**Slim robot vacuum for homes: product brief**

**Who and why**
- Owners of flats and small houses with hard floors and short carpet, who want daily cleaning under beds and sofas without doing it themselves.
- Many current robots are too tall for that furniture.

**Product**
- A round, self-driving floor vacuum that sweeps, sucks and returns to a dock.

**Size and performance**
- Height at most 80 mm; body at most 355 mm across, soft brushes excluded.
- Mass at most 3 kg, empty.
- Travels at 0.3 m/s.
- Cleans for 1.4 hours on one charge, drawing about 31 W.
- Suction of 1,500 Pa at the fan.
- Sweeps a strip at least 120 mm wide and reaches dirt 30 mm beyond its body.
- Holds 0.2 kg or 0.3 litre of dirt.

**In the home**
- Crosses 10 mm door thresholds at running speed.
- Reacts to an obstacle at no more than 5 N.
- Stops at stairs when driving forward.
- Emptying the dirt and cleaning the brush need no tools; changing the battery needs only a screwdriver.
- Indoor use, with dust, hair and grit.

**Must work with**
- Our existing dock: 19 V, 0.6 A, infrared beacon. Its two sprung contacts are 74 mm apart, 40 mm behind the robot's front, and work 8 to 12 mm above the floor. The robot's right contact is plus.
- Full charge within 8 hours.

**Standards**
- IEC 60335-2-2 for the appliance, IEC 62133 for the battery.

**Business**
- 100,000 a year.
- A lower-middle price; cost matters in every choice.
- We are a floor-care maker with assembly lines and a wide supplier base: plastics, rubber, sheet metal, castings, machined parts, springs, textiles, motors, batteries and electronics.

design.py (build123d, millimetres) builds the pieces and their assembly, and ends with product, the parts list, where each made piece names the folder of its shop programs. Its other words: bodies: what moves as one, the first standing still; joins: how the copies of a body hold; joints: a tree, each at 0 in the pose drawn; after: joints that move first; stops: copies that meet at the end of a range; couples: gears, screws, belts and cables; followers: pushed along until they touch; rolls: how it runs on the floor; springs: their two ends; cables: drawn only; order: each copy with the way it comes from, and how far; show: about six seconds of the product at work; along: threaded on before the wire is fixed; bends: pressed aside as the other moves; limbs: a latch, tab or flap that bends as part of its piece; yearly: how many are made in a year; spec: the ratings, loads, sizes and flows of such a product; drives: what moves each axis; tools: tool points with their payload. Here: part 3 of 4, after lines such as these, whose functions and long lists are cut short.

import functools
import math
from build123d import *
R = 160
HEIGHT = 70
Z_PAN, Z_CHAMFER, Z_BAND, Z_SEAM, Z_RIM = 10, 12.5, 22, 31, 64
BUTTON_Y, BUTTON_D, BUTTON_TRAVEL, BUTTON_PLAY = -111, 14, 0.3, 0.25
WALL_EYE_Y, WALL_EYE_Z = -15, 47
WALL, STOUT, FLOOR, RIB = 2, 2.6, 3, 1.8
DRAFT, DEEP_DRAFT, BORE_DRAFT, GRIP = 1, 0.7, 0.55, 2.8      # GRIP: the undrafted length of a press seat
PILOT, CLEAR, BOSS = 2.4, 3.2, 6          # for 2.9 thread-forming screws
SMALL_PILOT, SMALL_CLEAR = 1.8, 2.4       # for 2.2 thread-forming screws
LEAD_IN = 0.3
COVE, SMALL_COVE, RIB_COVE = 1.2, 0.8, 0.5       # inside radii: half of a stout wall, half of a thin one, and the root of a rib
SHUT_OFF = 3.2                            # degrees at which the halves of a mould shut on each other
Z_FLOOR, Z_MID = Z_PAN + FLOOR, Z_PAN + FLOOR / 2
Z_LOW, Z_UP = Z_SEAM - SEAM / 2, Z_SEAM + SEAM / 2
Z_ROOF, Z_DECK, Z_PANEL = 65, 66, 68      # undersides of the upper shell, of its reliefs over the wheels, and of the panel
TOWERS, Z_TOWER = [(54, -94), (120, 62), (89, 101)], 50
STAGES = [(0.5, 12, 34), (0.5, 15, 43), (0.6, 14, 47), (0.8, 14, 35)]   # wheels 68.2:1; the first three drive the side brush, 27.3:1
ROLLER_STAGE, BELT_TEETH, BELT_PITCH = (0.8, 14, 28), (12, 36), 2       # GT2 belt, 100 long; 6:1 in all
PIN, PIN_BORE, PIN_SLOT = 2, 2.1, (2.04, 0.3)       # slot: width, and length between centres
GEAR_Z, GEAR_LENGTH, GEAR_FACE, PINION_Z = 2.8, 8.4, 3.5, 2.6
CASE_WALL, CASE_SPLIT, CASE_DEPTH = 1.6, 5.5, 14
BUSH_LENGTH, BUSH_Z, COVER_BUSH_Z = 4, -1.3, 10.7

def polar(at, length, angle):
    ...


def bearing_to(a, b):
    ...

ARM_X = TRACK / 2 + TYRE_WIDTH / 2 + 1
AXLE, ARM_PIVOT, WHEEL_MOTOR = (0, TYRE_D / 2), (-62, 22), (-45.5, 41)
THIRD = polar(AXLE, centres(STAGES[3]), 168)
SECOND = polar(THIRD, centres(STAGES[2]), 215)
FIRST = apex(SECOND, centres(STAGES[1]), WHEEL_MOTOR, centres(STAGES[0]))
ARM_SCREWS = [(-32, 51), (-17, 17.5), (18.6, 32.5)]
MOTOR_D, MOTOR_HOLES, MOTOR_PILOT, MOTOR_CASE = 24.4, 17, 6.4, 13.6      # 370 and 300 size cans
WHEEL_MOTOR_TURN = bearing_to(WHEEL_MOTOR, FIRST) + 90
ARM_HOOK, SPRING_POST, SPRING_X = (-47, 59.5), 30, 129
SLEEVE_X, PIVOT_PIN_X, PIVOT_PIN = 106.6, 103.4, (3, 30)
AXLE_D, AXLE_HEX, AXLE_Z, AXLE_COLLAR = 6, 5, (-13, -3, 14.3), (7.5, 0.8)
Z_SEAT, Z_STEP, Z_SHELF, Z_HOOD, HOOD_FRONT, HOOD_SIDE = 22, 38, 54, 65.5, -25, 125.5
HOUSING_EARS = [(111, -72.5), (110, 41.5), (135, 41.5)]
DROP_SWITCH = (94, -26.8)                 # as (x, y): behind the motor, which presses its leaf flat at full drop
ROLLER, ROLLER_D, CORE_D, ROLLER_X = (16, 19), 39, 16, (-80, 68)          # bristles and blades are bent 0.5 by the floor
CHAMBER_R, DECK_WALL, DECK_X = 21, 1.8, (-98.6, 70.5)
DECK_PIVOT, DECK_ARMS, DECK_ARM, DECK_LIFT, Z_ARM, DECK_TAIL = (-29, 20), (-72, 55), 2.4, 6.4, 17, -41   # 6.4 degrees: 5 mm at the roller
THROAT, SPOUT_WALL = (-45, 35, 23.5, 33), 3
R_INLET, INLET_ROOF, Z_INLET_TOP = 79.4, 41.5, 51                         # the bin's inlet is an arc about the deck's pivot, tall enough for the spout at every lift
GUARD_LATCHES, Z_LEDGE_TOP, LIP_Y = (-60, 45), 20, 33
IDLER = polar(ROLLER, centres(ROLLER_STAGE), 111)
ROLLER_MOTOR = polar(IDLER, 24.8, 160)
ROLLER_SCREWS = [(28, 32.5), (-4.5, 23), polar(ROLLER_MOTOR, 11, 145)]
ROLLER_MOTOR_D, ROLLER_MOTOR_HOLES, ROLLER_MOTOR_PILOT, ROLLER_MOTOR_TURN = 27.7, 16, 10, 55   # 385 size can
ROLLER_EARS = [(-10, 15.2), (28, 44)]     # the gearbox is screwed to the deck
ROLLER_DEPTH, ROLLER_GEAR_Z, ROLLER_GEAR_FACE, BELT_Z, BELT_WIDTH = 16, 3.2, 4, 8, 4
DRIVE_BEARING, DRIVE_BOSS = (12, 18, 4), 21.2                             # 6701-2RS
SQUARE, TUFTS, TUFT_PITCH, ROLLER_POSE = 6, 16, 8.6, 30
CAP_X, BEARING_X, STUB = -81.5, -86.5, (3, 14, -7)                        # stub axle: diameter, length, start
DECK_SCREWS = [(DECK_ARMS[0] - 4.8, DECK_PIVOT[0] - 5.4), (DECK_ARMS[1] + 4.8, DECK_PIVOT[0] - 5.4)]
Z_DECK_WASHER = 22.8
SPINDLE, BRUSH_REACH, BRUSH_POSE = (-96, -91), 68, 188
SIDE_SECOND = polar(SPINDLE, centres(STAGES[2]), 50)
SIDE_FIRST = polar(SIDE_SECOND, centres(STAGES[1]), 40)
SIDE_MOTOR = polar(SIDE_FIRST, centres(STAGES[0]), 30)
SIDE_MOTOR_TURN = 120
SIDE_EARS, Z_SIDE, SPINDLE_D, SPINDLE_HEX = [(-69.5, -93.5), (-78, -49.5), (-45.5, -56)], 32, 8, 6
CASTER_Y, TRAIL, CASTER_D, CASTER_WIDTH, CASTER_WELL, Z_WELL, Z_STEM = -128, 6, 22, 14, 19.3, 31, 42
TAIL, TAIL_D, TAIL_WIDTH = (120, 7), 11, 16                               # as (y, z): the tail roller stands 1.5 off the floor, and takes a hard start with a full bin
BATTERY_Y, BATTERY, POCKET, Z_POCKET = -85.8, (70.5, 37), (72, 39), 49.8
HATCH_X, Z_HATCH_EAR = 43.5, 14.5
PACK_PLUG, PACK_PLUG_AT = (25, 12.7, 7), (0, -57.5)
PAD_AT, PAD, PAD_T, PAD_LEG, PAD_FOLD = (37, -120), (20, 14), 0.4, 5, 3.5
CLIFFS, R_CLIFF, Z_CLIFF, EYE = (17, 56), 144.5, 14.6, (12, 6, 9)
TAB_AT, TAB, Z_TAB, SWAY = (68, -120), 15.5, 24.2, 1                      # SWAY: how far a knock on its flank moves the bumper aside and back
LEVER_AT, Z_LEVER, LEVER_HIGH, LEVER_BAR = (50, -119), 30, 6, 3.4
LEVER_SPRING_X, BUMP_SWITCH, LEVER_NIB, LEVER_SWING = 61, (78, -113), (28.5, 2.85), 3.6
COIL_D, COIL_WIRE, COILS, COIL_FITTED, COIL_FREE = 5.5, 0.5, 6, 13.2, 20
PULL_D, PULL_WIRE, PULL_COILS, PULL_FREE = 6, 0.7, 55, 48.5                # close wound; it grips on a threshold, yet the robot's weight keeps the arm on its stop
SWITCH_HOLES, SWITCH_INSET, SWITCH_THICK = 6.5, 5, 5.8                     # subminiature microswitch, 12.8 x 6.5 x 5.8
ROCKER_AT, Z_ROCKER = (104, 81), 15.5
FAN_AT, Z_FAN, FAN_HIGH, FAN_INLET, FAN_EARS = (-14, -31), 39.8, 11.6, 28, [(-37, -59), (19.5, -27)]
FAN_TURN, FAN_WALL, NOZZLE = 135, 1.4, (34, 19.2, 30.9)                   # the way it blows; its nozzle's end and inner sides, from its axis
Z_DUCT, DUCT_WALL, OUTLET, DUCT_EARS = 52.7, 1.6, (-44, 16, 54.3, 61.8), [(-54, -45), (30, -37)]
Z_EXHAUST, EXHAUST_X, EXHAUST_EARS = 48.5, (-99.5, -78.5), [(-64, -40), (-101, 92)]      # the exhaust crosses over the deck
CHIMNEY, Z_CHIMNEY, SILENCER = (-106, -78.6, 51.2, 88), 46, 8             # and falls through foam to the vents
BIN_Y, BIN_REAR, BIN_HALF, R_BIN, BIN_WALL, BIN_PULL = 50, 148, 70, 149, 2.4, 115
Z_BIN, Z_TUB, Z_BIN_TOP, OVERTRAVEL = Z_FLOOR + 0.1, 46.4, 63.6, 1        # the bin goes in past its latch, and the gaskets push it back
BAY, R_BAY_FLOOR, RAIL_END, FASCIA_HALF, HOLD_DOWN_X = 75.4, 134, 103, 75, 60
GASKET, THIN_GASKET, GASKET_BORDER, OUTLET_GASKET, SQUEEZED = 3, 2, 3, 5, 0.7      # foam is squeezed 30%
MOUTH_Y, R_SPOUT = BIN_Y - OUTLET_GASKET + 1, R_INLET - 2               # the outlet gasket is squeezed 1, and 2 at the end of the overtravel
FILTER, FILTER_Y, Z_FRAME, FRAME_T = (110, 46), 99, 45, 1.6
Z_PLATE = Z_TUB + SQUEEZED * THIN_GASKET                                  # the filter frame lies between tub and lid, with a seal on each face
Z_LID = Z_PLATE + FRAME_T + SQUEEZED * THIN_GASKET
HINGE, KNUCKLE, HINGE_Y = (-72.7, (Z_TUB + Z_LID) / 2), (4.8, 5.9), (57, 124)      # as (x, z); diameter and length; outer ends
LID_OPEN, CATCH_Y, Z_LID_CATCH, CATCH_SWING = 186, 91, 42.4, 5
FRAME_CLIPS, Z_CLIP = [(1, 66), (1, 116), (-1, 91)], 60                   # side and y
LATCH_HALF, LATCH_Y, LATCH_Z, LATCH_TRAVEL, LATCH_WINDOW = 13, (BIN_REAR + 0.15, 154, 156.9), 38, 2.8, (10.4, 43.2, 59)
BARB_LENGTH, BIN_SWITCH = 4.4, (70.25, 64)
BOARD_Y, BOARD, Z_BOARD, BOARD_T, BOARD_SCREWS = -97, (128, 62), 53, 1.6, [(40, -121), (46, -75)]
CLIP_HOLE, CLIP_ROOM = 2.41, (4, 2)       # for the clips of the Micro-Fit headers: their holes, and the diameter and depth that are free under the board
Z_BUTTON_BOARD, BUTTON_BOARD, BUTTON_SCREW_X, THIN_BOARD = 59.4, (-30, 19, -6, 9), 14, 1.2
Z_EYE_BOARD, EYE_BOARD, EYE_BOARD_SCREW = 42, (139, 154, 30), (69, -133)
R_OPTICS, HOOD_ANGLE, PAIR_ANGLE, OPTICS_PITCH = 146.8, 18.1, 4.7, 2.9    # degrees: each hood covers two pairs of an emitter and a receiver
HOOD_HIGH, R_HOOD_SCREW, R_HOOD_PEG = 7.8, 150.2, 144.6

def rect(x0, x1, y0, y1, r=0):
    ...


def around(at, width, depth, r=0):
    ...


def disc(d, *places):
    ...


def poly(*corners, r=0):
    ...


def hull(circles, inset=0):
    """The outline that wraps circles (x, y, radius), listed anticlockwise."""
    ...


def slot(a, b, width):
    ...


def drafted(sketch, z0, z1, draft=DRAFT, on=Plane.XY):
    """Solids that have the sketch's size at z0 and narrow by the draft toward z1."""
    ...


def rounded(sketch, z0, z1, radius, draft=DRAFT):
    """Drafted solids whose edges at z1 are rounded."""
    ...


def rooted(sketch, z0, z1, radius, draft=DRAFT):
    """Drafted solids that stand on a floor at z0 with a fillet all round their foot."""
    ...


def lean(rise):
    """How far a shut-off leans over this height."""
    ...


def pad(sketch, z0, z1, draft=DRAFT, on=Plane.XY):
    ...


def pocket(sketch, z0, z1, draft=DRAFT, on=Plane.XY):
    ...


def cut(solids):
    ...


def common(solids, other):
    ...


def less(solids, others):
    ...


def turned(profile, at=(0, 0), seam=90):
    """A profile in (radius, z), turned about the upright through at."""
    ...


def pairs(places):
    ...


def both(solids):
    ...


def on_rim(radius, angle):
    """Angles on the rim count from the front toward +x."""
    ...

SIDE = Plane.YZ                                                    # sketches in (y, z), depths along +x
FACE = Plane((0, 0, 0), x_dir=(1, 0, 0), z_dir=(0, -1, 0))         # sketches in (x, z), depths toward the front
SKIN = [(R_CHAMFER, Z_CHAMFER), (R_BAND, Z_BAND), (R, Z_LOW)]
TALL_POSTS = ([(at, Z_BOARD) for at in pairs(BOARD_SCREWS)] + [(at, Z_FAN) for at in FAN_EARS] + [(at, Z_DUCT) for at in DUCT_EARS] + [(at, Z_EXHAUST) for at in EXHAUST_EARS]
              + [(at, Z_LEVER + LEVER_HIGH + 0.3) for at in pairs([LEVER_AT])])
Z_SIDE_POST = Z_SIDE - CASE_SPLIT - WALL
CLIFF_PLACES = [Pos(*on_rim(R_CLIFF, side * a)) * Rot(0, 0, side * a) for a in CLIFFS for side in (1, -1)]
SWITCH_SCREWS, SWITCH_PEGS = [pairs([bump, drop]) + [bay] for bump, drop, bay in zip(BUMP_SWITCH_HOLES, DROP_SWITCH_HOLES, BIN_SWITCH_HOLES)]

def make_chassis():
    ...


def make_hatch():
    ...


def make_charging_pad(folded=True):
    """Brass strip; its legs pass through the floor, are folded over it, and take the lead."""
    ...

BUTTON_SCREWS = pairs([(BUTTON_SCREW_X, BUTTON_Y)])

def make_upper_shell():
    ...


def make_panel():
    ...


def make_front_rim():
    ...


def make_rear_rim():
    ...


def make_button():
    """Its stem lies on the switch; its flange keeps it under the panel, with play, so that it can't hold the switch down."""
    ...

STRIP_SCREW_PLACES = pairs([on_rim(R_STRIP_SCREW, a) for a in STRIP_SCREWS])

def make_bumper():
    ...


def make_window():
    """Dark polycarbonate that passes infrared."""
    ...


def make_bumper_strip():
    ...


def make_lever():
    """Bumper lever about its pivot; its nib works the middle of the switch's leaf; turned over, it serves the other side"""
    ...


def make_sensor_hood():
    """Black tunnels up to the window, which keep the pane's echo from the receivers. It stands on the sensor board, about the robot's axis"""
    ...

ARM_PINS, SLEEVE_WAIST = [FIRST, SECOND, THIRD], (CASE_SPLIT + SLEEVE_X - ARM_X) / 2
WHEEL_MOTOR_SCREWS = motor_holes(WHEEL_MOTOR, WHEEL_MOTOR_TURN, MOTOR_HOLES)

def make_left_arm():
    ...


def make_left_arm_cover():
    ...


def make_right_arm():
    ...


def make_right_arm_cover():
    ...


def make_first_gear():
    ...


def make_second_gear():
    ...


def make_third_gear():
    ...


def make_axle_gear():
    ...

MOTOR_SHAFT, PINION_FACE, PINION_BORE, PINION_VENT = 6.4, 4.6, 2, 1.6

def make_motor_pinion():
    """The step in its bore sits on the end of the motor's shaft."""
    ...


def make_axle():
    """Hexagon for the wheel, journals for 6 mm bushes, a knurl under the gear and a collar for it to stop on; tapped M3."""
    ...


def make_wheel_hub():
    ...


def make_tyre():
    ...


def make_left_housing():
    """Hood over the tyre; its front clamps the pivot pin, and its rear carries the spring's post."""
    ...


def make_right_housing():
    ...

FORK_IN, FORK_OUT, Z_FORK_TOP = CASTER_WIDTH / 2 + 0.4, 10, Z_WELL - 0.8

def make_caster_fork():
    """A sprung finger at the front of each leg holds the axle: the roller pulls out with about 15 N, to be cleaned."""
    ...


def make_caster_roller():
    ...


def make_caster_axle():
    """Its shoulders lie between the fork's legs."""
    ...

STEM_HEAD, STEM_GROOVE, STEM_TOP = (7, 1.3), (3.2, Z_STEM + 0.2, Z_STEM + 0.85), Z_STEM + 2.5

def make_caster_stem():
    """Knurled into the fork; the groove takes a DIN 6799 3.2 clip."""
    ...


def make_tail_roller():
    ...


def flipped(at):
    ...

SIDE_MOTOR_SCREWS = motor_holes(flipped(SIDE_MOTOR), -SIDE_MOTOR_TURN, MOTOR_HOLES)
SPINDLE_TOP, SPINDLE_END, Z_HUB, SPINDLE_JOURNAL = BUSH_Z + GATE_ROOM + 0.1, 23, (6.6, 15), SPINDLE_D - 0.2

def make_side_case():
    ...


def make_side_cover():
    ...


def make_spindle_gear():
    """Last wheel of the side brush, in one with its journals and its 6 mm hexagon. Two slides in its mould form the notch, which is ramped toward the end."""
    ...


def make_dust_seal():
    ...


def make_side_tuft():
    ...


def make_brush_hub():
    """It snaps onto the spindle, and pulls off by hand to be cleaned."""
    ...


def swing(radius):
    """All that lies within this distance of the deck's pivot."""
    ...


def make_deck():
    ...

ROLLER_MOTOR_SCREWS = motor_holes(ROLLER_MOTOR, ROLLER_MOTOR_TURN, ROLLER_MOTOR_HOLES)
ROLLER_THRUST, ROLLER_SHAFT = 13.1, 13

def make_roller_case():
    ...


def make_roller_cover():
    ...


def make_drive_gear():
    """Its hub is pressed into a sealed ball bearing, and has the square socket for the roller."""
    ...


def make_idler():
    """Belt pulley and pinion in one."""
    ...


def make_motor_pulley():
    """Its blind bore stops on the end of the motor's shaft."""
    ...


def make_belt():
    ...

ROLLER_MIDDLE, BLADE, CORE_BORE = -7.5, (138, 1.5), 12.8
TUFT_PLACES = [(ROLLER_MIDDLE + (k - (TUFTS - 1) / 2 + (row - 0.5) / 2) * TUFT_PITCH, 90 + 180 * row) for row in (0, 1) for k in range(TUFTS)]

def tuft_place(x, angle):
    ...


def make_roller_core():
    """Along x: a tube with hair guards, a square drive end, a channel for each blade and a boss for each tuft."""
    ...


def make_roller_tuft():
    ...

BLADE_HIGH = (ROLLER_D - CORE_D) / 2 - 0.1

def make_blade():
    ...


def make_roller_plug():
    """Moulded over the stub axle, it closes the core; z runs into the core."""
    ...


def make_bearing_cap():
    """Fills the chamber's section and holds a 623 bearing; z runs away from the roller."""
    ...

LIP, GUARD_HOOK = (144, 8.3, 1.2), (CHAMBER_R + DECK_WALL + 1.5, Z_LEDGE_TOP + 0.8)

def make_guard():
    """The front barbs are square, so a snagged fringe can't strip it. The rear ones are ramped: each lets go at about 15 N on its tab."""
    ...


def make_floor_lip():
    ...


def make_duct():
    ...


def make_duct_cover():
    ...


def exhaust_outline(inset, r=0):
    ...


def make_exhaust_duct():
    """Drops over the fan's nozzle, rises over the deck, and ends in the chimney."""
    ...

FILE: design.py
def make_exhaust_cover():
    roof = OUTLET[3]
    with BuildPart() as cover:
        pad(exhaust_outline(0.25), roof, roof + DUCT_WALL)
        pad(exhaust_outline(DUCT_WALL + 0.1, COVE) - exhaust_outline(DUCT_WALL + 1.3), roof, roof - 1.2, 0)
    return cover.part


def make_exhaust_filter():
    """Open-cell foam, which quiets the fan."""
    with BuildPart() as foam:
        pad(rect(*CHIMNEY, 2), 0, SILENCER, 0)
    return foam.part


LIP_WALL, LIP_ROOT, R_LIP = 0.8, (40.4, 42.6), R_INLET + 0.3
LIP_FLARE = (-31, 31, -37, 51)            # degrees: at both sides, below and above


def throat_funnel(wall):
    """The spout's section, which flares toward the bin."""
    spout = [edge + way * SPOUT_WALL for edge, way in zip(THROAT, (-1, 1, -1, 1))]
    with BuildPart(mode=Mode.PRIVATE) as funnel:
        for y, corner in ((LIP_ROOT[0], 0.4), (LIP_ROOT[1], 0.4), (BIN_Y + 2, 6)):
            run = max(y - LIP_ROOT[1], 0)
            with BuildSketch(FACE.offset(-y)):
                add(rect(*[edge + run * math.tan(math.radians(a)) + math.copysign(wall, a) / math.cos(math.radians(a)) for edge, a in zip(spout, LIP_FLARE)], corner + wall))
        loft(ruled=True)
    return funnel.part.solid()


def make_throat_gasket():
    """A soft lip, bent 0.3 by the bin. It rings the inlet at every lift and presses with under 0.5 N: 40 N mm of friction at most, against 69 of the deck's weight."""
    with BuildPart() as gasket:
        add(throat_funnel(LIP_WALL))
        cut(throat_funnel(0))
        add(swing(R_LIP), mode=Mode.INTERSECT)
    return gasket.part


def make_outlet_gasket():
    x0, x1, z0, z1 = OUTLET
    with BuildPart() as gasket:
        pad(rect(x0 - 4, x1 + 4, z0 - GASKET_BORDER, z1 + GASKET_BORDER, 2) - rect(x0, x1, z0, z1, 1), 0, OUTLET_GASKET, 0)
    return gasket.part


def make_fan_gasket():
    with BuildPart() as gasket:
        pad(disc(FAN_INLET + 6.2) - disc(FAN_INLET), 0, THIN_GASKET, 0)
    return gasket.part


def bin_outline(inset=0):
    with BuildSketch() as outline:
        add(rect(inset - BIN_HALF, BIN_HALF - inset, BIN_Y + inset, BIN_REAR - inset))
        Circle(R_BIN - inset, mode=Mode.INTERSECT)
        fillet(outline.vertices(), 6 - inset)
    return outline.sketch


@functools.cache
def bin_outside(top=Z_TUB):
    return drafted(bin_outline((Z_TUB - top) * math.tan(math.radians(DEEP_DRAFT))), top, Z_BIN, DEEP_DRAFT)[0]


def inlet_hood(inset=0, rear=BIN_Y + 2):
    """In plan, the arc that the deck's lip runs on."""
    return rect(THROAT[0] - 10 + inset, THROAT[1] + 10 - inset, 40, rear)


def inlet_hollow(grow=0):
    """Cores out the arc over the inlet."""
    return less(drafted(inlet_hood(1.6 - grow, BIN_Y + 0.2 + grow), Z_TUB + 0.1, INLET_ROOF + 1.7 - grow), [swing(R_INLET + 1.6 - grow)])


def inlet_outline():
    return rect(THROAT[0] - 0.3, THROAT[1] + 0.3, THROAT[2] - 0.2, INLET_ROOF)


def inlet_bore():
    return drafted(inlet_outline(), 6 - BIN_Y, -BIN_Y - 5, DEEP_DRAFT, FACE)


def knuckle_spans(inner):
    """The tub's two knuckles, or the lid's between them, each as y from its outer to its inner face."""
    start = (KNUCKLE[1] + 0.1) * inner
    return [(y + way * start, y + way * (start + KNUCKLE[1])) for y, way in zip(HINGE_Y, (1, -1))]


def knuckle_features(inner, rim, bore):
    (x, z), r = HINGE, KNUCKLE[0] / 2
    outline = disc(2 * r, HINGE) + poly((x - r, z), (x + r, z), (x + r, rim), (1 - BIN_HALF, rim), (1 - BIN_HALF, rim + math.copysign(7, rim - z)), (x - r, rim))
    for outer_face, inner_face in knuckle_spans(inner):
        pad(outline - disc(bore, HINGE), -outer_face, -inner_face, 0, FACE)
        pocket(disc(bore + 2 * LEAD_IN, HINGE), -outer_face, math.copysign(LEAD_IN + 0.05, outer_face - inner_face) - outer_face, 45, FACE)


CATCH_X, CATCH_FOOT, CATCH_HALF = (BIN_HALF + 1.55, BIN_HALF + 1.8), Z_LID_CATCH - 4.9, (4, 10)     # the stirrup's inner face at its root and foot; half widths of the barb and of the stirrup's foot
BARB_RAMP = [(CATCH_X[1] + 1.1, Z_LID_CATCH + 0.6), (BIN_HALF + 0.8, Z_TUB)]
R_GRIP = 146.5


def make_bin():
    """Fingers hook behind the ridge under its rear while a thumb presses the latch."""
    with BuildPart() as tub:
        add(bin_outside())
        add(less(drafted(inlet_hood(), Z_TUB, DECK_PIVOT[1], DEEP_DRAFT), [swing(R_INLET)]))
        cut(inlet_hollow())
        add(common(less(drafted(inlet_hood(), Z_TUB, Z_INLET_TOP, DEEP_DRAFT), [swing(R_INLET)]), swing(R_INLET + 1.6)))
        knuckle_features(False, Z_TUB, PIN - 0.02)
        barb = poly((BIN_HALF - 1, Z_LID_CATCH), (BARB_RAMP[0][0], Z_LID_CATCH), *BARB_RAMP, (BIN_HALF - 1, Z_TUB))
        pad(barb, CATCH_HALF[0] - CATCH_Y, -CATCH_HALF[0] - CATCH_Y, 0, FACE)
        pad((disc(2 * R_GRIP) - disc(2 * (R_GRIP - WALL))) & rect(-30, 30, 0, R), Z_BIN + 0.5, Z_PAN)
        cut(rounded(bin_outline(BIN_WALL), Z_TUB, Z_BIN + WALL + 0.2, COVE, DEEP_DRAFT))
        cut(inlet_bore())
    return tub.part


def stirrup(profile):
    """A profile in (x, z) at the lid's catch, with the slot that the tub's barb enters; the sides of both lean."""
    top, sill = Z_BIN_TOP + 1, Z_LID_CATCH - 0.05
    arm = common(drafted(profile, 12 - CATCH_Y, -12 - CATCH_Y, 0, FACE), drafted(around((BIN_HALF, CATCH_Y), 20, 2 * CATCH_HALF[1]), CATCH_FOOT, HEIGHT, SHUT_OFF)[0])
    return less(arm, drafted(around((BIN_HALF, CATCH_Y), 20, 2 * (CATCH_HALF[0] + 0.3 + lean(top - sill))), top, sill, SHUT_OFF))


def make_bin_lid():
    """Hinged at one side and caught at the other; it carries the filter frame with it."""
    (root, foot), x, under = CATCH_X, BIN_HALF, OUTLET[3]
    arm = poly((x - 1, Z_BIN_TOP), (x - 1, Z_LID), (x + 0.05, Z_LID), (x + 0.2, under), (root, under), (foot, CATCH_FOOT), (FASCIA_HALF, CATCH_FOOT), (FASCIA_HALF, CATCH_FOOT + 1.6),
               (foot + 1.6, CATCH_FOOT + 2), (root + 1.6, Z_BIN_TOP))
    with BuildPart() as lid:
        pad(bin_outline(), Z_LID, Z_BIN_TOP, DEEP_DRAFT)
        knuckle_features(True, Z_LID, PIN + 0.2)
        add(stirrup(arm))
        for side, y in FRAME_CLIPS:                               # a ledge between two cheeks for each clip
            pad(rect(side * (x - 1), side * (x + 2.6), y - 5.9, y + 5.9) - rect(side * (x + 0.85), side * (x + 3), y - 4.1, y + 4.1), Z_LID, Z_CLIP, DEEP_DRAFT)
        cut(rounded(bin_outline(BIN_WALL), Z_LID, under, COVE, DEEP_DRAFT))
        add(both(rooted(around((30, FILTER_Y), 1.5, FILTER[1] + 2), under, Z_FILTER_TOP, RIB_COVE)))
        pocket(rect(*OUTLET), -BIN_Y + 1, -BIN_Y - 4, 0, FACE)
    return lid.part


Z_MESH = Z_FRAME + FRAME_T
MESH, FOAM, PLEATS = 0.5, 3, 7
Z_FILTER_TOP = Z_MESH + MESH + FOAM + PLEATS
COLLAR_GAP = SQUEEZED * GASKET


def filter_outline(grow):
    return around((0, 0), FILTER[0] + 2 * grow, FILTER[1] + 2 * grow, 1 + grow)


CLIP_UNDER = [(0.1, Z_CLIP), (0.95, Z_CLIP), (1.15, Z_PLATE + FRAME_T)]        # a clip's barb and inner face


def at_clips(profile):
    """A profile in (distance from the bin's side, z) at each clip; its sides lean."""
    return [s for side, y in FRAME_CLIPS for s in common(drafted(poly(*[(side * (BIN_HALF + out), z) for out, z in profile]), 5 - y, -5 - y, 0, FACE),
                                                         drafted(around((0, y), R, 8.3), Z_PLATE, HEIGHT, SHUT_OFF)[0])]


def clip_windows():
    """The room under each barb, down through the plate."""
    return at_clips([(0.1 - lean(Z_CLIP - Z_PLATE), Z_PLATE), *CLIP_UNDER, (1.15, Z_PLATE)])


def make_filter_frame():
    """Three clips hold it to the lid; a thumb frees them."""
    at, x, top = Pos(0, FILTER_Y), BIN_HALF, Z_PLATE + FRAME_T
    clip = [(1.15, top - 0.5), (2.55, top - 0.5), (2.2, Z_CLIP + 2.6), (1.1, Z_CLIP + 2.6), (0.1, Z_CLIP + 0.5), *CLIP_UNDER]
    collar = at * filter_outline(COLLAR_GAP + 1.7)
    with BuildPart() as frame:
        pad(bin_outline() + [rect(side * (x - 3), side * (x + 3.2), y - 7, y + 7, 1.5) for side, y in FRAME_CLIPS], Z_PLATE, top, 0)
        pad(collar, Z_PLATE, Z_FRAME)
        add(rooted(collar, top, Z_FILTER_TOP - 0.5, SMALL_COVE) + at_clips(clip))
        pocket(at * filter_outline(COLLAR_GAP), Z_FILTER_TOP, Z_MESH)
        cut([s for k in range(4) for s in drafted(around(((k - 1.5) * 26.5, FILTER_Y), 24.5, FILTER[1] - 6, 2), Z_MESH, Z_FRAME, 0)] + clip_windows())
    return frame.part


def make_frame_seal():
    """One on each face of the frame; the rims of tub and lid squeeze them squarely."""
    with BuildPart() as seal:
        pad(bin_outline() - bin_outline(4), 0, THIN_GASKET, 0)
    return seal.part


def make_filter_gasket():
    """Round the pleated filter; the frame's collar squeezes it 30%."""
    with BuildPart() as gasket:
        pad(filter_outline(GASKET) - filter_outline(0), 0, GASKET, 0)
    return gasket.part


def filter_sheet(thickness):
    with BuildPart() as sheet:
        pad(filter_outline(COLLAR_GAP - 0.3), 0, thickness, 0)
    return sheet.part


def make_mesh():
    return filter_sheet(MESH)


def make_foam_filter():
    return filter_sheet(FOAM)


FLAP = (THROAT[1] - THROAT[0] + 5, 25, 0.5)


def make_flap():
    """Hangs from its top edge, y = 0, over the inlet, and keeps the dirt in; 40 Pa open it."""
    with BuildPart() as flap:
        pad(rect(-FLAP[0] / 2, FLAP[0] / 2, -FLAP[1], 0, 1.5), 0, FLAP[2], 0)
    return flap.part


FASCIA_MIDDLE = [(150.8, Z_CHAMFER), (157.5, 22.3), (R - 1, Z_LOW), (R - 1, Z_BIN_TOP)]
Z_SPRING_SHELF = LATCH_Z - COIL_FITTED


def make_fascia():
    """The bin's share of the outer wall; its ribs are welded to the tub; they and its flat guide the latch with 0.25 of play."""
    half, sill, head = LATCH_WINDOW
    middle = turned([(0, Z_CHAMFER), *FASCIA_MIDDLE, (0, Z_BIN_TOP)], seam=270)
    tub = [bin_outside(), *drafted(rect(-R, R, 0, BIN_REAR + 0.4), Z_TUB, HEIGHT, 0)]
    rib = lambda *limits: less(common(drafted(rect(*limits), -R, -130, 0.6, FACE), middle), tub)
    guide = rounded(rect(-LATCH_HALF - 0.4, LATCH_HALF + 0.4, Z_SPRING_SHELF - 0.15, HEIGHT, COVE), -140, -LATCH_Y[2] - 0.1, SMALL_COVE, 0.6)
    with BuildPart() as fascia:
        add(turned([*SKIN, (R, Z_BIN_TOP), (R - WALL, Z_BIN_TOP), (R - WALL, Z_LOW), (156.5, 22.7), (149.6, 13.4), (149.6, Z_CHAMFER)], seam=270))
        add(drafted(rect(-FASCIA_HALF, FASCIA_HALF, 100, R + 5), 0, HEIGHT, 0), mode=Mode.INTERSECT)
        add(rib(-LATCH_HALF - 2, LATCH_HALF + 2, Z_SPRING_SHELF - 1.9, Z_BIN_TOP - 0.4) + both(rib(56, 58, 23, Z_TUB - 1)))
        fillet(fascia.edges(Select.NEW).filter_by(lambda edge: edge.bounding_box().size.Z > 4), SMALL_COVE)
        cut([solid.moved(FACE.location) for solid in guide])
        add(both(rib(3, 4.6, 24, LATCH_Z - LATCH_TRAVEL - 0.5)))
        fillet(fascia.edges(Select.NEW).filter_by(lambda edge: edge.center().Y > BIN_REAR + 2 and edge.center().Z < LATCH_Z - 4), RIB_COVE)
        pocket(rect(-half, half, sill, head, 1.5), -R - 1, -LATCH_Y[2], 0, FACE)
    return fascia.part

def make_latch():
    """A thumb presses it down; the barb's ramp faces the way the bin goes in."""
    front, catch, back = LATCH_Y
    half, sill, head = LATCH_WINDOW
    top = Z_BIN_TOP - 0.2
    with BuildPart() as latch:
        pad(rect(-LATCH_HALF, LATCH_HALF, LATCH_Z, top, 1), -catch, -back, 0, FACE)
        fillet(latch.faces().sort_by(Axis.Y)[-1].edges(), SMALL_COVE)
        pad(rect(-LATCH_HALF, LATCH_HALF, LATCH_Z, top, 1), -catch, -front, DRAFT, FACE)
        pocket(rect(1.6 - LATCH_HALF, LATCH_HALF - 1.6, LATCH_Z + 1.6, top - 1.6, 0.5), -front, 1.8 - back, DRAFT, FACE)
        pad(poly((catch - BARB_LENGTH, top - 0.5), (catch, top - 0.5), (catch, Z_DECK - 0.3), (catch - 0.6, Z_DECK - 0.3)), -8, 8, 0, SIDE)
        for z0, z1 in ((sill + LATCH_TRAVEL, sill + LATCH_TRAVEL + 2.2), (head - 2.2, head)):
            pad(rect(0.4 - half, half - 0.4, z0, z1, 1.05), -back, 0.4 - R, 0, FACE)
    return latch.part


# ================================================================ bare boards
def make_main_board():
    with BuildPart() as board:
        pad(around((0, 0), *BOARD, 3), 0, BOARD_T, 0)
        pocket(disc(CLEAR, *[(x, y - BOARD_Y) for x, y in pairs(BOARD_SCREWS)]) + disc(8, *[(x, y - BOARD_Y) for x, y in pairs(TOWERS[:1])]), 0, BOARD_T, 0)
        pocket(disc(CLIP_HOLE, *[(x, y - BOARD_Y) for x, y in HEADER_CLIPS]), 0, BOARD_T, 0)
    return board.part


def make_button_board():
    with BuildPart() as board:
        pad(rect(*BUTTON_BOARD, 1.5), 0, THIN_BOARD, 0)
        pocket(disc(SMALL_CLEAR, *pairs([(BUTTON_SCREW_X, 0)])), 0, THIN_BOARD, 0)
    return board.part


HOOD_SCREWS, HOOD_PEGS = (pairs([on_rim(radius, HOOD_ANGLE)]) for radius in (R_HOOD_SCREW, R_HOOD_PEG))


def make_sensor_board():
    inner, outer, angle = EYE_BOARD
    with BuildPart() as board:
        pad((disc(2 * outer) - disc(2 * inner)) & poly((0, 0), on_rim(2 * R, -angle), on_rim(2 * R, angle)), 0, THIN_BOARD, 0)
        pocket(disc(CLEAR, *pairs([EYE_BOARD_SCREW])) + disc(SMALL_CLEAR, *HOOD_SCREWS) + disc(PIN + 0.1, *HOOD_PEGS), 0, THIN_BOARD, 0)
    return board.part


# ================================================================ bought parts
def make_tapping_screw(d, length):
    head, high = {2.9: (5.5, 2.4), 2.2: (4.2, 1.8), 2: (3.8, 1.65)}[d]
    with BuildPart() as screw:
        add(turned([(0, -length), (0.1 * d, -length), (d / 2, 0.8 * d - length), (d / 2, 0), (head / 2, 0), (head / 2, 0.58 * high), (0.33 * head, high), (0, high)]))
        cross_recess(d, high)
    return screw.part


def make_pan_screw(d, length):
    head, high = {3: (5.6, 2.4), 2.5: (5, 2.1), 2: (4, 1.6)}[d]
    with BuildPart() as screw:
        add(turned([(0, -length), (0.38 * d, -length), (d / 2, 0.12 * d - length), (d / 2, 0), (head / 2, 0), (head / 2, 0.45 * high), (0.29 * head, high), (0, high)]))
        cross_recess(d, high)
    return screw.part


def cross_recess(d, high):
    pocket(around((0, 0), d, 0.2 * d) + around((0, 0), 0.2 * d, d), high, 0.4 * high, 0)


def make_dowel(d, length):
    with BuildPart() as pin:
        Cylinder(d / 2, length, align=(Align.CENTER, Align.CENTER, Align.MIN))
        chamfer(pin.edges().filter_by(GeomType.CIRCLE), d / 10)
    return pin.part


def make_ring(bore, outside, length):
    with BuildPart() as ring:
        pad(disc(outside) - disc(bore), 0, length, 0)
    return ring.part


def make_e_clip():
    with BuildPart() as clip:
        pad(disc(7) - disc(3.2) - poly((0, -1.3), (4, -1.7), (4, 1.7), (0, 1.3)), 0, 0.6, 0)
    return clip.part


def make_motor(d, length, pilot, shaft, spacing, thread, encoder=False):
    """A can motor; its face is z = 0."""
    with BuildPart() as motor:
        pad(disc(d), 0, -length, 0)
        fillet(motor.edges().filter_by(GeomType.CIRCLE), 0.6)
        pad(disc(pilot), 0, 1.4, 0)
        if encoder:
            pad(disc(d - 1), -length, -length - 1.2, 0)
            pad(around((0, 9), 11, 4.4), -length - 1.2, -length - 5.5, 0)
        else:
            pad(around((d / 2 - 4, 0), 0.6, 2.4) + around((4 - d / 2, 0), 0.6, 2.4), -length, -length - 3, 0)
        pocket(disc(shaft + 0.08), 2, -length - 2, 0)
        pocket(disc(d - 6), -4, 3 - length, 0)
        pocket(disc(thread, (spacing / 2, 0), (-spacing / 2, 0)), 0, -3.2, 0)
    return motor.part


def make_rotor(d, length, shaft, out, knurled=False, encoder=False):
    """The shaft has a knurl for a plastic pulley, or else a flat that keys the bond in a pinion."""
    with BuildPart() as rotor:
        pad(disc(shaft if knurled else shaft - 0.03), out, -length - (4 if encoder else 0), 0)
        pad(disc(d - 7), -4.1, 3.1 - length, 0)
        if knurled:
            pad(disc(shaft + 0.04), BELT_Z - 0.5, BELT_Z + BELT_WIDTH, 0)
        else:
            pocket(rect(shaft / 2 - 0.3, shaft, -shaft, shaft), out, PINION_Z + 1.2, 0)
        if encoder:
            pad(disc(12), -length - 2, -length - 4, 0)               # magnet disc
    return rotor.part


def make_fan():
    """Brushless blower that turns clockwise: inlet on top, motor and driver board below."""
    def volute(wall):
        with BuildSketch() as outline:
            with BuildLine():
                tongue = 48 - 5.5 * wall
                spiral = [polar((0, 0), NOZZLE[2] - 0.85 * (6 - k) + wall, tongue - (270 + tongue) * k / 6) for k in range(7)]
                for k in (0, 2, 4):
                    ThreePointArc(*spiral[k:k + 3])
                end = NOZZLE[0] + 2 * (not wall)
                Polyline(spiral[-1], (end, spiral[-1][1]), (end, spiral[0][1]), spiral[0])
            make_face()
        return outline.sketch.rotate(Axis.Z, FAN_TURN)
    ears = [(x - FAN_AT[0], y - FAN_AT[1]) for x, y in FAN_EARS]
    with BuildPart() as fan:
        pad(volute(FAN_WALL), 0, FAN_HIGH, 0)
        add([s for at in ears for s in drafted(slot(at, (0, 0), 8), 0, WALL, 0)])
        pad(disc(26), 0, -15, 0)
        pad(disc(28) + rect(0, 20, -12, -2), -15, -16.2, 0)
        pocket(volute(0), FAN_WALL, FAN_HIGH - FAN_WALL, 0)
        pocket(disc(FAN_INLET), FAN_HIGH, 5, 0)
        pocket(disc(3.08), 2, -13, 0)
        pocket(disc(CLEAR, *ears), 0, WALL, 0)
    return fan.part


def make_impeller():
    blade = hull([(14.5, 0, 0.45), (*polar((0, 0), 24.3, 32), 0.45)])
    with BuildPart() as impeller:
        pad(disc(50), 1.9, 2.8, 0)
        add([s.moved(Rot(0, 0, 40 * k)) for k in range(9) for s in drafted(blade, 2.8, FAN_HIGH - 2.7, 0)])
        pad(disc(50) - disc(FAN_INLET), FAN_HIGH - 2.7, FAN_HIGH - 1.9, 0)
        pad(disc(9), 2.8, 5, 35)
        pad(disc(3), 2, -13, 0)
    return impeller.part


def make_battery():
    """Four 18650 cells and their protection board in a sleeve."""
    length, side = BATTERY
    with BuildPart() as pack:
        pad(around((0, side / 2), side, side, 9.25), -length / 2, length / 2, 0, SIDE)
    return pack.part


def make_pack_plug():
    """Both halves of a wire-to-wire connector, mated."""
    length, wide, high = PACK_PLUG
    with BuildPart() as plug:
        pad(rect(-length / 2, 4.5, -wide / 2, wide / 2), 0, high, 0)
        pad(rect(4.5, length / 2, 1.4 - wide / 2, wide / 2 - 1.4), 0.9, high - 0.9, 0)
        pad(rect(0, length / 2 - 1, -2, 2), high - 0.9, high + 2.2, 0)
    return plug.part


def make_switch():
    with BuildPart() as switch:
        pad(rect(-6.4, 6.4, -6.5, 0) - disc(PIN + 0.05, *pairs([(SWITCH_HOLES / 2, -SWITCH_INSET)])), -SWITCH_THICK / 2, SWITCH_THICK / 2, 0)
        add([s for x in (-5.08, 0, 5.08) for s in drafted(rect(x - 0.2, x + 0.2, -10, -6.5), -0.9, 0.9, 0)])
    return switch.part


def make_switch_leaf():
    with BuildPart() as leaf:
        pad(rect(0, 12.8, -0.15, 0.15) + disc(0.4), -1.8, 1.8, 0)
    return leaf.part


def make_tact_switch():
    with BuildPart() as switch:
        pad(around((0, 0), 6, 6), 0, 3.2, 0)
        pocket(disc(3.6), 3.2, 1.5, 0)
    return switch.part


def make_rocker():
    with BuildPart() as rocker:
        pad(around((0, 0), 19, 12.7), 0, -11, 0)
        pad(around((0, 0), 7.8, 4.8), -11, -17.1, 0)
        pad(around((0, 0), 21, 15), 0, 2, 0)
        pad(poly((-8.3, 2), (8.3, 2), (8.3, 5.1), (0, 3.3), (-8.3, 3.1)), -5, 5, 0, FACE)
    return rocker.part


def make_eye():
    """Infrared emitter and receiver in one case, looking along -z."""
    with BuildPart() as eye:
        pad(around((0, 0), *EYE[:2]), 0, EYE[2], 0)
        pocket(disc(3.6, (-2.8, 0), (2.8, 0)), 0, 1.2, 20)
    return eye.part


def make_socket(pins, pitch, high, deep, ends=5.9):
    """A JST socket with its keyed plug in it; the mouth is at y = 0 and faces +y."""
    width = (pins - 1) * pitch + ends
    with BuildPart() as socket:
        pad(rect(-width / 2, width / 2, -deep, 0), 0, high, 0)
        pad(rect(1 - width / 2, width / 2 - 1, 0, PLUG), 0.6, high - 0.8, 0)
        pad(rect(-1, 1, 0, PLUG), high - 0.8, high, 0)
    return socket.part


def make_power_socket(pins):
    """A Micro-Fit 3.0 header with its latched plug, placed like the others."""
    half = (pins - 1) * 1.5
    with BuildPart() as socket:
        pad(rect(-half - 3.3, half + 3.3, -9.9, 0), 0, 4.4, 0)
        pad(rect(-half - 1.9, half + 1.9, 0, POWER_PLUG), 0.1, 5.3, 0)
        pad(rect(-2, 2, -4, POWER_PLUG - 1), 4.4, 7.6, 0)
    return socket.part


def make_pleated_filter():
    length, width = FILTER
    folds = [(k * (length - 4) / 36 - length / 2 + 2, 0.9 if k % 2 else PLEATS - 0.9) for k in range(37)]
    with BuildPart() as cassette:
        pad(around((0, 0), length, width, 1) - around((0, 0), length - 4.2, width - 4), 0, PLEATS, 0)
        pad(poly(*[(x, z - 0.45) for x, z in folds], *[(x, z + 0.45) for x, z in folds[::-1]]), 1 - width / 2, width / 2 - 1, 0, FACE)
    return cassette.part


# ================================================================ places
SIDES = (1, -1)                                                   # left, right
PLUG, POWER_PLUG = 2.5, 7
Z_TOP = Z_BOARD + BOARD_T
EDGE_X, FRONT_Y, REAR_Y = BOARD[0] / 2 - 1, BOARD_Y - BOARD[1] / 2 + 1, BOARD_Y + BOARD[1] / 2 - 1
JST = {"PH": (2, 5.5, 7.6, 5.9), "ZH": (1.5, 3.7, 6, 4.5), "GH": (1.25, 4.25, 4.05, 4.5)}      # pitch, height, depth, and width beyond the end pins
SOCKETS = {  # on the main board: series and pins, x, y, the way that it faces; two sockets take the same plug only where they have the same pin-out
    "left wheel": ("PH6", EDGE_X, -78, 0), "right wheel": ("PH6", -EDGE_X, -78, 180), "left cliff": ("GH6", EDGE_X, -118, 0), "right cliff": ("GH6", -EDGE_X, -118, 180),
    "bumper": ("ZH6", -6, FRONT_Y, 270), "fan": ("PH4", 8.6, REAR_Y, 90), "wall": ("GH3", -26, FRONT_Y, 270), "button": ("GH4", -26, -90, 180),
    "left bump": ("GH2", EDGE_X, -104, 0), "right bump": ("GH2", -EDGE_X, -104, 180), "roller": ("PH2", -3.4, REAR_Y, 90), "side": ("ZH2", -36, REAR_Y, 90),
    "bin": ("GH2", -13.4, REAR_Y, 90), "dock": ("PH3", 27, FRONT_Y + 4, 270), "battery": ("MF3", 34, REAR_Y, 90), "power": ("MF2", 21.4, REAR_Y, 90)}
HEADER_CLIPS = sorted((x + side * (1.5 * int(kind[2]) + 0.65), y - 4.6) for kind, x, y, _ in SOCKETS.values() if kind[0] == "M" for side in SIDES)
JST_SOCKETS = sorted(kind for kind, *_ in SOCKETS.values() if kind[:2] in JST)
SENSOR_SOCKET, BUTTON_SOCKET = (on_rim(143.6, 6.4), 6.4), (BUTTON_BOARD[0] + 1, 1.5)


def facing(origin, z_dir, x_dir=None):
    return Plane(origin, x_dir=x_dir, z_dir=z_dir).location


def up(at, z):
    return Pos(*at, z)


def down(at, z):
    return Pos(*at, z) * Rot(180, 0, 0)


def on_arm(side, at=(0, 0), depth=0, turn=0):
    return facing((side * ARM_X, 0, 0), (side, 0, 0), (0, side, 0)) * Pos(side * at[0], at[1], depth) * Rot(0, 0, turn)


def on_side_box(at=(0, 0), depth=0, turn=0):
    return down((0, 0), Z_SIDE) * Pos(*flipped(at), depth) * Rot(0, 0, turn)


def on_roller_box(at=(0, 0), depth=0, turn=0):
    return SIDE.offset(DECK_X[1]).location * Pos(*at, depth) * Rot(0, 0, turn)


def meshed(turn, places, stages):
    """The turn of each gear, from the last wheel back to the motor, that brings teeth into gaps."""
    turns = [turn]
    for wheel, pinion, (_, small, large) in zip(places, places[1:], stages):
        way = bearing_to(wheel, pinion)
        turns.append(way + 180 + 180 / small - (turns[-1] - way) * large / small)
    return turns


ARM_TRAIN, SIDE_TRAIN = [AXLE, THIRD, SECOND, FIRST, WHEEL_MOTOR], [SPINDLE, SIDE_SECOND, SIDE_FIRST, SIDE_MOTOR]
ARM_TURNS = {side: meshed(0, [(side * y, z) for y, z in ARM_TRAIN], STAGES[::-1]) for side in SIDES}
SIDE_TURNS = meshed(-BRUSH_POSE, [flipped(at) for at in SIDE_TRAIN], STAGES[2::-1])
IDLER_TURN = meshed(ROLLER_POSE, [ROLLER, IDLER], [ROLLER_STAGE])[1]
OVER = Pos(0, 0, GEAR_LENGTH) * Rot(180, 0, 0)                    # the second gear lies pinion first
ROLLER_PLACE = Pos(0, *ROLLER) * Rot(ROLLER_POSE, 0, 0)
BRUSH_PLACE, CASTER_PLACE = up(SPINDLE, 0) * Rot(0, 0, BRUSH_POSE), up((0, CASTER_Y), 0)
# A D2F-FL trips between 13 and 0 degrees of its leaf and lets go by 15.7, so each leaf is pressed flat and freed past that.
Z_SWITCH, LEAF_ROOT, LEAF_RANGE = Z_LEVER + SWITCH_THICK / 2, (-5.5, 0.2), (0, 20)
SWITCHES = ([(facing((s * x, y, Z_SWITCH), (0, 0, -s), (s, 0, 0)), angle) for (x, y), angle in ((BUMP_SWITCH, 16.2), (DROP_SWITCH, LEAF_RANGE[1])) for s in SIDES]
            + [(facing((*BIN_SWITCH, Z_SWITCH), (0, 0, -1), (0, -1, 0)), 0.2)])                                            # with the angle of each leaf
LEVER_SPRING_Y, Z_LEVER_MID = LEVER_AT[1] + LEVER_BAR / 2, Z_LEVER + LEVER_HIGH / 2
LATCH_SPRING_Y = 152.6
PULL_START = ARM_HOOK[0] + 0.1                                    # the hooks pass through the arm's eye and round the post
PULL_FITTED = SPRING_POST + 1.5 + PULL_WIRE - PULL_START
Z_FLAP, FLAP_X = Z_TUB - 0.8, (THROAT[0] + THROAT[1]) / 2
FLAP_PLACE = Pos(FLAP_X, BIN_Y + BIN_WALL + 0.01 + FLAP[2], Z_FLAP) * Rot(90 + DEEP_DRAFT, 0, 0)
WASHER, Z_KEYS = (3.2, 12, 1), Z_BUTTON_BOARD + THIN_BOARD
RETAINERS = [up(at, Z_DECK_WASHER) for at in DECK_SCREWS] + [up(at, Z_TAB + 0.3) for at in pairs([TAB_AT])] + [up(at, TALL_POSTS[-1][1]) for at in pairs([LEVER_AT])]


def sockets(kind):
    return [Pos(x, y, Z_TOP) * Rot(0, 0, way - 90) for k, x, y, way in SOCKETS.values() if k == kind]


if __name__ == "__main__":
    screw, long_screw, small_screw = make_tapping_screw(2.9, 9.5), make_tapping_screw(2.9, 13), make_tapping_screw(2.2, 6.5)
    m3, m25, m2, wheel_screw = make_pan_screw(3, 4), make_pan_screw(2.5, 4), make_pan_screw(2, 4), make_pan_screw(3, 8)
    gear_pin, pivot_pin, washer = make_dowel(PIN, 12), make_dowel(*PIVOT_PIN), make_ring(*WASHER)
    bush, spindle_bush = make_ring(AXLE_D, 9, BUSH_LENGTH), make_ring(SPINDLE_D, 11, BUSH_LENGTH)
    pull_spring, coil = make_ring(PULL_D - 2 * PULL_WIRE, PULL_D, PULL_FITTED), make_ring(COIL_D - 2 * COIL_WIRE, COIL_D, COIL_FITTED)
    wheel_motor, wheel_rotor = make_motor(MOTOR_D, 31, MOTOR_PILOT, 2, MOTOR_HOLES, 3, True), make_rotor(MOTOR_D, 31, 2, MOTOR_SHAFT, encoder=True)
    pinion, first_gear, second_gear, third_gear, axle_gear = make_motor_pinion(), make_first_gear(), make_second_gear(), make_third_gear(), make_axle_gear()
    axle, hub, tyre, lever, contact = make_axle(), make_wheel_hub(), make_tyre(), make_lever(), make_charging_pad()
    switch, leaf, eye, tuft, blade, side_tuft = make_switch(), make_switch_leaf(), make_eye(), make_roller_tuft(), make_blade(), make_side_tuft()
    switch_screw, wheel_washer = make_tapping_screw(2, 10), make_ring(3.2, 7, 0.5)
    hood, frame_seal, hinge_pin = make_sensor_hood(), make_frame_seal(), make_dowel(PIN, 12)
    jst = {kind: make_socket(int(kind[2]), *JST[kind[:2]]) for kind in JST_SOCKETS}
    home = Location()
    assembly = Compound(children=[
        home * make_chassis(),  # Chassis-1
        home * make_upper_shell(),  # Upper shell-1
        home * make_panel(),  # Top panel-1
        home * make_front_rim(),  # Front rim-1
        home * make_rear_rim(),  # Rear rim-1
        *[down(at, Z_TOWER - WALL) * screw for at in pairs(TOWERS)],  # Shell screw
        up((0, BUTTON_Y), 0) * make_button(),  # Button-1
        up((0, BUTTON_Y), Z_BUTTON_BOARD) * make_button_board(),  # Button board-1
        up((0, BUTTON_Y), Z_KEYS) * make_tact_switch(),  # Key switch-1
        up((0, BUTTON_Y), Z_KEYS + 1.5 + BUTTON_TRAVEL) * make_dowel(3.5, 2.5),  # Key plunger-1
        up((BUTTON_SOCKET[0], BUTTON_Y + BUTTON_SOCKET[1]), Z_KEYS) * Rot(0, 0, 90) * make_socket(4, 1.25, 3.5, 4.2),  # Button socket-1
        *[down(at, Z_BUTTON_BOARD) * small_screw for at in BUTTON_SCREWS],  # Button board screw
        home * make_bumper(),  # Bumper-1
        home * make_window(),  # Window-1
        home * make_bumper_strip(),  # Bumper strip-1
        *[up(at, Z_UP + WALL) * small_screw for at in STRIP_SCREW_PLACES],  # Strip screw
        Pos(0, 0, Z_EYE_BOARD) * make_sensor_board(),  # Sensor board-1
        up(SENSOR_SOCKET[0], Z_EYE_BOARD + THIN_BOARD + 6.6) * Rot(0, 0, SENSOR_SOCKET[1]) * Rot(90, 0, 0) * Pos(0, 0, -2.5) * make_socket(6, 2, 5, 6.6),  # Sensor socket-1
        *[up(at, Z_EYE_BOARD + THIN_BOARD) * screw for at in pairs([EYE_BOARD_SCREW])],  # Sensor board screw
        *[Pos(0, 0, Z_EYE_BOARD + THIN_BOARD) * Rot(0, 0, s * HOOD_ANGLE) * hood for s in SIDES],  # Sensor hood
        *[down(at, Z_EYE_BOARD) * small_screw for at in HOOD_SCREWS],  # Hood screw
        facing((1.4 - R, WALL_EYE_Y, WALL_EYE_Z), (1, 0, 0), (0, 1, 0)) * eye,  # Wall sensor-1
        *[Pos(s * LEVER_AT[0], LEVER_AT[1], Z_LEVER_MID) * Rot(0, 90 - 90 * s, 0) * lever for s in SIDES],  # Bumper lever
        *[facing((s * LEVER_SPRING_X, LEVER_SPRING_Y, Z_LEVER_MID), (0, 1, 0)) * coil for s in SIDES],  # Return spring
        up((0, LATCH_SPRING_Y), Z_SPRING_SHELF) * coil,  # Return spring-3
        *[place * washer for place in RETAINERS],  # Retaining washer
        *[place * Pos(0, 0, WASHER[2]) * screw for place in RETAINERS],  # Retaining screw
        *[place * switch for place, _ in SWITCHES],  # Microswitch
        *[up(at, Z_LEVER + SWITCH_THICK) * switch_screw for at in SWITCH_SCREWS],  # Switch screw
        *[place * Pos(*LEAF_ROOT) * Rot(0, 0, angle) * leaf for place, angle in SWITCHES],  # Microswitch leaf
        on_arm(1) * make_left_arm(),  # Left arm-1
        on_arm(-1) * make_right_arm(),  # Right arm-1
        on_arm(1) * make_left_arm_cover(),  # Left arm cover-1
        on_arm(-1) * make_right_arm_cover(),  # Right arm cover-1
        home * make_left_housing(),  # Left housing-1
        home * make_right_housing(),  # Right housing-1
        *[up((s * x, y), Z_SEAT + WALL) * screw for s in SIDES for x, y in HOUSING_EARS],  # Housing screw
        *[on_arm(s, ARM_PIVOT, PIVOT_PIN_X - ARM_X) * pivot_pin for s in SIDES],  # Pivot pin
        *[facing((s * SPRING_X, PULL_START, ARM_HOOK[1]), (0, 1, 0), (1, 0, 0)) * pull_spring for s in SIDES],  # Wheel spring
        *[on_arm(s, WHEEL_MOTOR, 0, s * WHEEL_MOTOR_TURN) * wheel_motor for s in SIDES],  # Wheel motor
        *[on_arm(s, WHEEL_MOTOR) * wheel_rotor for s in SIDES],  # Wheel rotor
        *[on_arm(s, at, CASE_WALL) * m3 for s in SIDES for at in WHEEL_MOTOR_SCREWS],  # Wheel motor screw
        *[on_arm(s, WHEEL_MOTOR, PINION_Z, ARM_TURNS[s][4]) * pinion for s in SIDES],  # Motor pinion
        *[on_arm(s, FIRST, GEAR_Z, ARM_TURNS[s][3]) * first_gear for s in SIDES],  # First gear
        *[on_arm(s, SECOND, GEAR_Z, ARM_TURNS[s][2]) * OVER * second_gear for s in SIDES],  # Second gear
        *[on_arm(s, THIRD, GEAR_Z, ARM_TURNS[s][1]) * third_gear for s in SIDES],  # Third gear
        *[on_arm(s, AXLE) * axle_gear for s in SIDES],  # Axle gear
        *[on_arm(s, at, 1) * gear_pin for s in SIDES for at in ARM_PINS],  # Gear pin
        *[on_arm(s, AXLE, z) * bush for s in SIDES for z in (BUSH_Z, COVER_BUSH_Z)],  # Bush
        *[on_arm(s, at, CASE_SPLIT + 2.6) * small_screw for s in SIDES for at in ARM_SCREWS],  # Case screw
        *[on_arm(s, AXLE) * axle for s in SIDES],  # Axle
        *[on_arm(s, AXLE) * hub for s in SIDES],  # Wheel hub
        *[on_arm(s, AXLE) * tyre for s in SIDES],  # Tyre
        *[on_arm(s, AXLE, AXLE_Z[0] - WALL - 0.5) * wheel_washer for s in SIDES],  # Wheel washer
        *[on_arm(s, AXLE, AXLE_Z[0] - WALL - 0.5) * Rot(180, 0, 0) * wheel_screw for s in SIDES],  # Wheel screw
        CASTER_PLACE * make_caster_fork(),  # Caster fork-1
        CASTER_PLACE * make_caster_stem(),  # Caster stem-1
        facing((0, CASTER_Y + TRAIL, CASTER_D / 2), (1, 0, 0)) * make_caster_roller(),  # Caster roller-1
        facing((0, CASTER_Y + TRAIL, CASTER_D / 2), (1, 0, 0)) * make_caster_axle(),  # Caster axle-1
        up((0, CASTER_Y), Z_FORK_TOP) * make_ring(4.3, 9, 0.8),  # Caster washer-1
        up((0, CASTER_Y), STEM_GROOVE[1] + 0.02) * Rot(0, 0, 90) * make_e_clip(),  # Caster clip-1
        facing((0, *TAIL), (1, 0, 0)) * make_tail_roller(),  # Tail roller-1
        facing((-PIVOT_PIN[1] / 2, *TAIL), (1, 0, 0)) * pivot_pin,  # Tail pin-1
        on_side_box() * make_side_case(),  # Side case-1
        on_side_box() * make_side_cover(),  # Side cover-1
        on_side_box(SIDE_MOTOR, 0, -SIDE_MOTOR_TURN) * make_motor(MOTOR_D, 13, MOTOR_PILOT, 2, MOTOR_HOLES, 2),  # Side motor-1
        on_side_box(SIDE_MOTOR) * make_rotor(MOTOR_D, 13, 2, MOTOR_SHAFT),  # Side rotor-1
        *[on_side_box(flipped(at), CASE_WALL) * m2 for at in SIDE_MOTOR_SCREWS],  # Side motor screw
        on_side_box(SIDE_MOTOR, PINION_Z, SIDE_TURNS[3]) * pinion,  # Motor pinion-3
        on_side_box(SIDE_FIRST, GEAR_Z, SIDE_TURNS[2]) * first_gear,  # First gear-3
        on_side_box(SIDE_SECOND, GEAR_Z, SIDE_TURNS[1]) * OVER * second_gear,  # Second gear-3
        on_side_box(SPINDLE, 0, SIDE_TURNS[0]) * make_spindle_gear(),  # Spindle gear-1
        *[on_side_box(at, 1) * gear_pin for at in (SIDE_FIRST, SIDE_SECOND)],  # Gear pin
        *[on_side_box(SPINDLE, z) * spindle_bush for z in (BUSH_Z, COVER_BUSH_Z)],  # Spindle bush
        *[up(at, Z_SIDE_POST + 2 * WALL) * long_screw for at in SIDE_EARS],  # Side case screw
        up(SPINDLE, Z_HUB[1] - 0.2) * make_dust_seal(),  # Dust seal-1
        BRUSH_PLACE * make_brush_hub(),  # Brush hub-1
        *[BRUSH_PLACE * Rot(0, 0, 180 * k) * side_tuft for k in range(2)],  # Side tuft
        home * make_deck(),  # Brush deck-1
        home * make_guard(),  # Brush guard-1
        Pos(ROLLER_MIDDLE, LIP_Y + LIP[2], LIP[1] / 2 + 0.2) * Rot(90, 0, 0) * make_floor_lip(),  # Floor lip-1
        on_roller_box() * make_roller_case(),  # Roller case-1
        on_roller_box() * make_roller_cover(),  # Roller cover-1
        on_roller_box(ROLLER_MOTOR, 0, ROLLER_MOTOR_TURN) * make_motor(ROLLER_MOTOR_D, 38, ROLLER_MOTOR_PILOT, 2.3, ROLLER_MOTOR_HOLES, 2.5),  # Roller motor-1
        on_roller_box(ROLLER_MOTOR) * make_rotor(ROLLER_MOTOR_D, 38, 2.3, ROLLER_SHAFT, knurled=True),  # Roller rotor-1
        *[on_roller_box(at, CASE_WALL) * m25 for at in ROLLER_MOTOR_SCREWS],  # Roller motor screw
        on_roller_box(ROLLER_MOTOR) * make_motor_pulley(),  # Motor pulley-1
        on_roller_box() * make_belt(),  # Belt-1
        on_roller_box(IDLER, 0, IDLER_TURN) * make_idler(),  # Idler pulley-1
        on_roller_box(IDLER, 1) * make_dowel(PIN, 14),  # Idler pin-1
        on_roller_box(ROLLER, 0, ROLLER_POSE) * make_drive_gear(),  # Drive gear-1
        on_roller_box(ROLLER, BUSH_Z) * make_ring(DRIVE_BEARING[0], 14.4, DRIVE_BEARING[2]),  # Drive bearing inner-1
        on_roller_box(ROLLER, BUSH_Z) * make_ring(14.5, *DRIVE_BEARING[1:]),  # Drive bearing outer-1
        *[on_roller_box(at, CASE_SPLIT) * long_screw for at in ROLLER_EARS],  # Roller case screw
        on_roller_box(ROLLER, ROLLER_THRUST) * bush,  # Bush-5
        *[on_roller_box(at, CASE_SPLIT + 2.6) * small_screw for at in ROLLER_SCREWS],  # Case screw
        ROLLER_PLACE * make_roller_core(),  # Roller core-1
        *[ROLLER_PLACE * tuft_place(*place) * tuft for place in TUFT_PLACES],  # Roller tuft
        *[ROLLER_PLACE * Rot(180 * k, 0, 0) * Pos(ROLLER_MIDDLE, BLADE[1] / 2, (CORE_D + BLADE_HIGH) / 2) * Rot(90, 0, 0) * blade for k in range(2)],  # Roller blade
        facing((ROLLER_X[0], *ROLLER), (1, 0, 0)) * make_roller_plug(),  # Roller plug-1
        facing((ROLLER_X[0] + STUB[2], *ROLLER), (1, 0, 0)) * make_dowel(*STUB[:2]),  # Roller pin-1
        facing((BEARING_X, *ROLLER), (1, 0, 0)) * make_ring(3, 5.2, 4),  # Bearing inner-1
        facing((BEARING_X, *ROLLER), (1, 0, 0)) * make_ring(5.3, 10, 4),  # Bearing outer-1
        facing((CAP_X, *ROLLER), (-1, 0, 0), (0, -1, 0)) * make_bearing_cap(),  # Bearing cap-1
        home * make_throat_gasket(),  # Throat gasket-1
        up(FAN_AT, Z_FAN) * make_fan(),  # Fan-1
        up(FAN_AT, Z_FAN) * make_impeller(),  # Impeller-1
        *[up(at, Z_FAN + WALL) * screw for at in FAN_EARS],  # Fan screw
        up(FAN_AT, Z_FAN + FAN_HIGH) * make_fan_gasket(),  # Fan gasket-1
        home * make_duct(),  # Duct-1
        home * make_duct_cover(),  # Duct cover-1
        *[up(at, Z_DUCT + WALL) * screw for at in DUCT_EARS],  # Duct screw
        Pos(0, MOUTH_Y + OUTLET_GASKET, 0) * Rot(90, 0, 0) * make_outlet_gasket(),  # Outlet gasket-1
        home * make_exhaust_duct(),  # Exhaust duct-1
        home * make_exhaust_cover(),  # Exhaust cover-1

        *[up(at, Z_EXHAUST + WALL) * screw for at in EXHAUST_EARS],  # Exhaust screw
        Pos(0, 0, Z_FLOOR) * make_exhaust_filter(),  # Exhaust filter-1
        home * make_bin(),  # Bin-1
        *[facing((HINGE[0], y, HINGE[1]), (0, way, 0)) * hinge_pin for y, way in zip(HINGE_Y, (1, -1))],  # Hinge pin
        home * make_bin_lid(),  # Bin lid-1
        home * make_filter_frame(),  # Filter frame-1
        *[Pos(0, 0, z) * frame_seal for z in (Z_PLATE - THIN_GASKET, Z_PLATE + FRAME_T)],  # Frame seal
        up((0, FILTER_Y), Z_MESH) * make_mesh(),  # Filter mesh-1
        up((0, FILTER_Y), Z_MESH + MESH) * make_foam_filter(),  # Foam filter-1
        up((0, FILTER_Y), Z_MESH + MESH + FOAM) * make_pleated_filter(),  # Pleated filter-1
        up((0, FILTER_Y), Z_FILTER_TOP - (PLEATS + GASKET) / 2) * make_filter_gasket(),  # Filter gasket-1
        FLAP_PLACE * make_flap(),  # Flap-1
        home * make_fascia(),  # Bin fascia-1
        home * make_latch(),  # Bin latch-1
        up((0, BATTERY_Y), Z_PAN + WALL) * make_battery(),  # Battery-1
        up(PACK_PLUG_AT, Z_PAN + WALL) * make_pack_plug(),  # Battery plug-1
        home * make_hatch(),  # Battery hatch-1
        *[down(at, Z_HATCH_EAR - WALL) * screw for at in pairs([(HATCH_X, BATTERY_Y)])],  # Hatch screw
        *[up(at, Z_PAN) * contact for at in pairs([PAD_AT])],  # Charging pad
        *[place * Pos(0, 0, Z_CLIFF) * eye for place in CLIFF_PLACES],  # Cliff sensor
        down(ROCKER_AT, Z_ROCKER) * make_rocker(),  # Power switch-1
        up((0, BOARD_Y), Z_BOARD) * make_main_board(),  # Main board-1
        *[up(at, Z_TOP) * screw for at in pairs(BOARD_SCREWS)],  # Main board screw
        *[place * jst["PH6"] for place in sockets("PH6")],  # Socket PH6
        *[place * jst["PH4"] for place in sockets("PH4")],  # Socket PH4
        *[place * jst["PH3"] for place in sockets("PH3")],  # Socket PH3
        *[place * jst["PH2"] for place in sockets("PH2")],  # Socket PH2
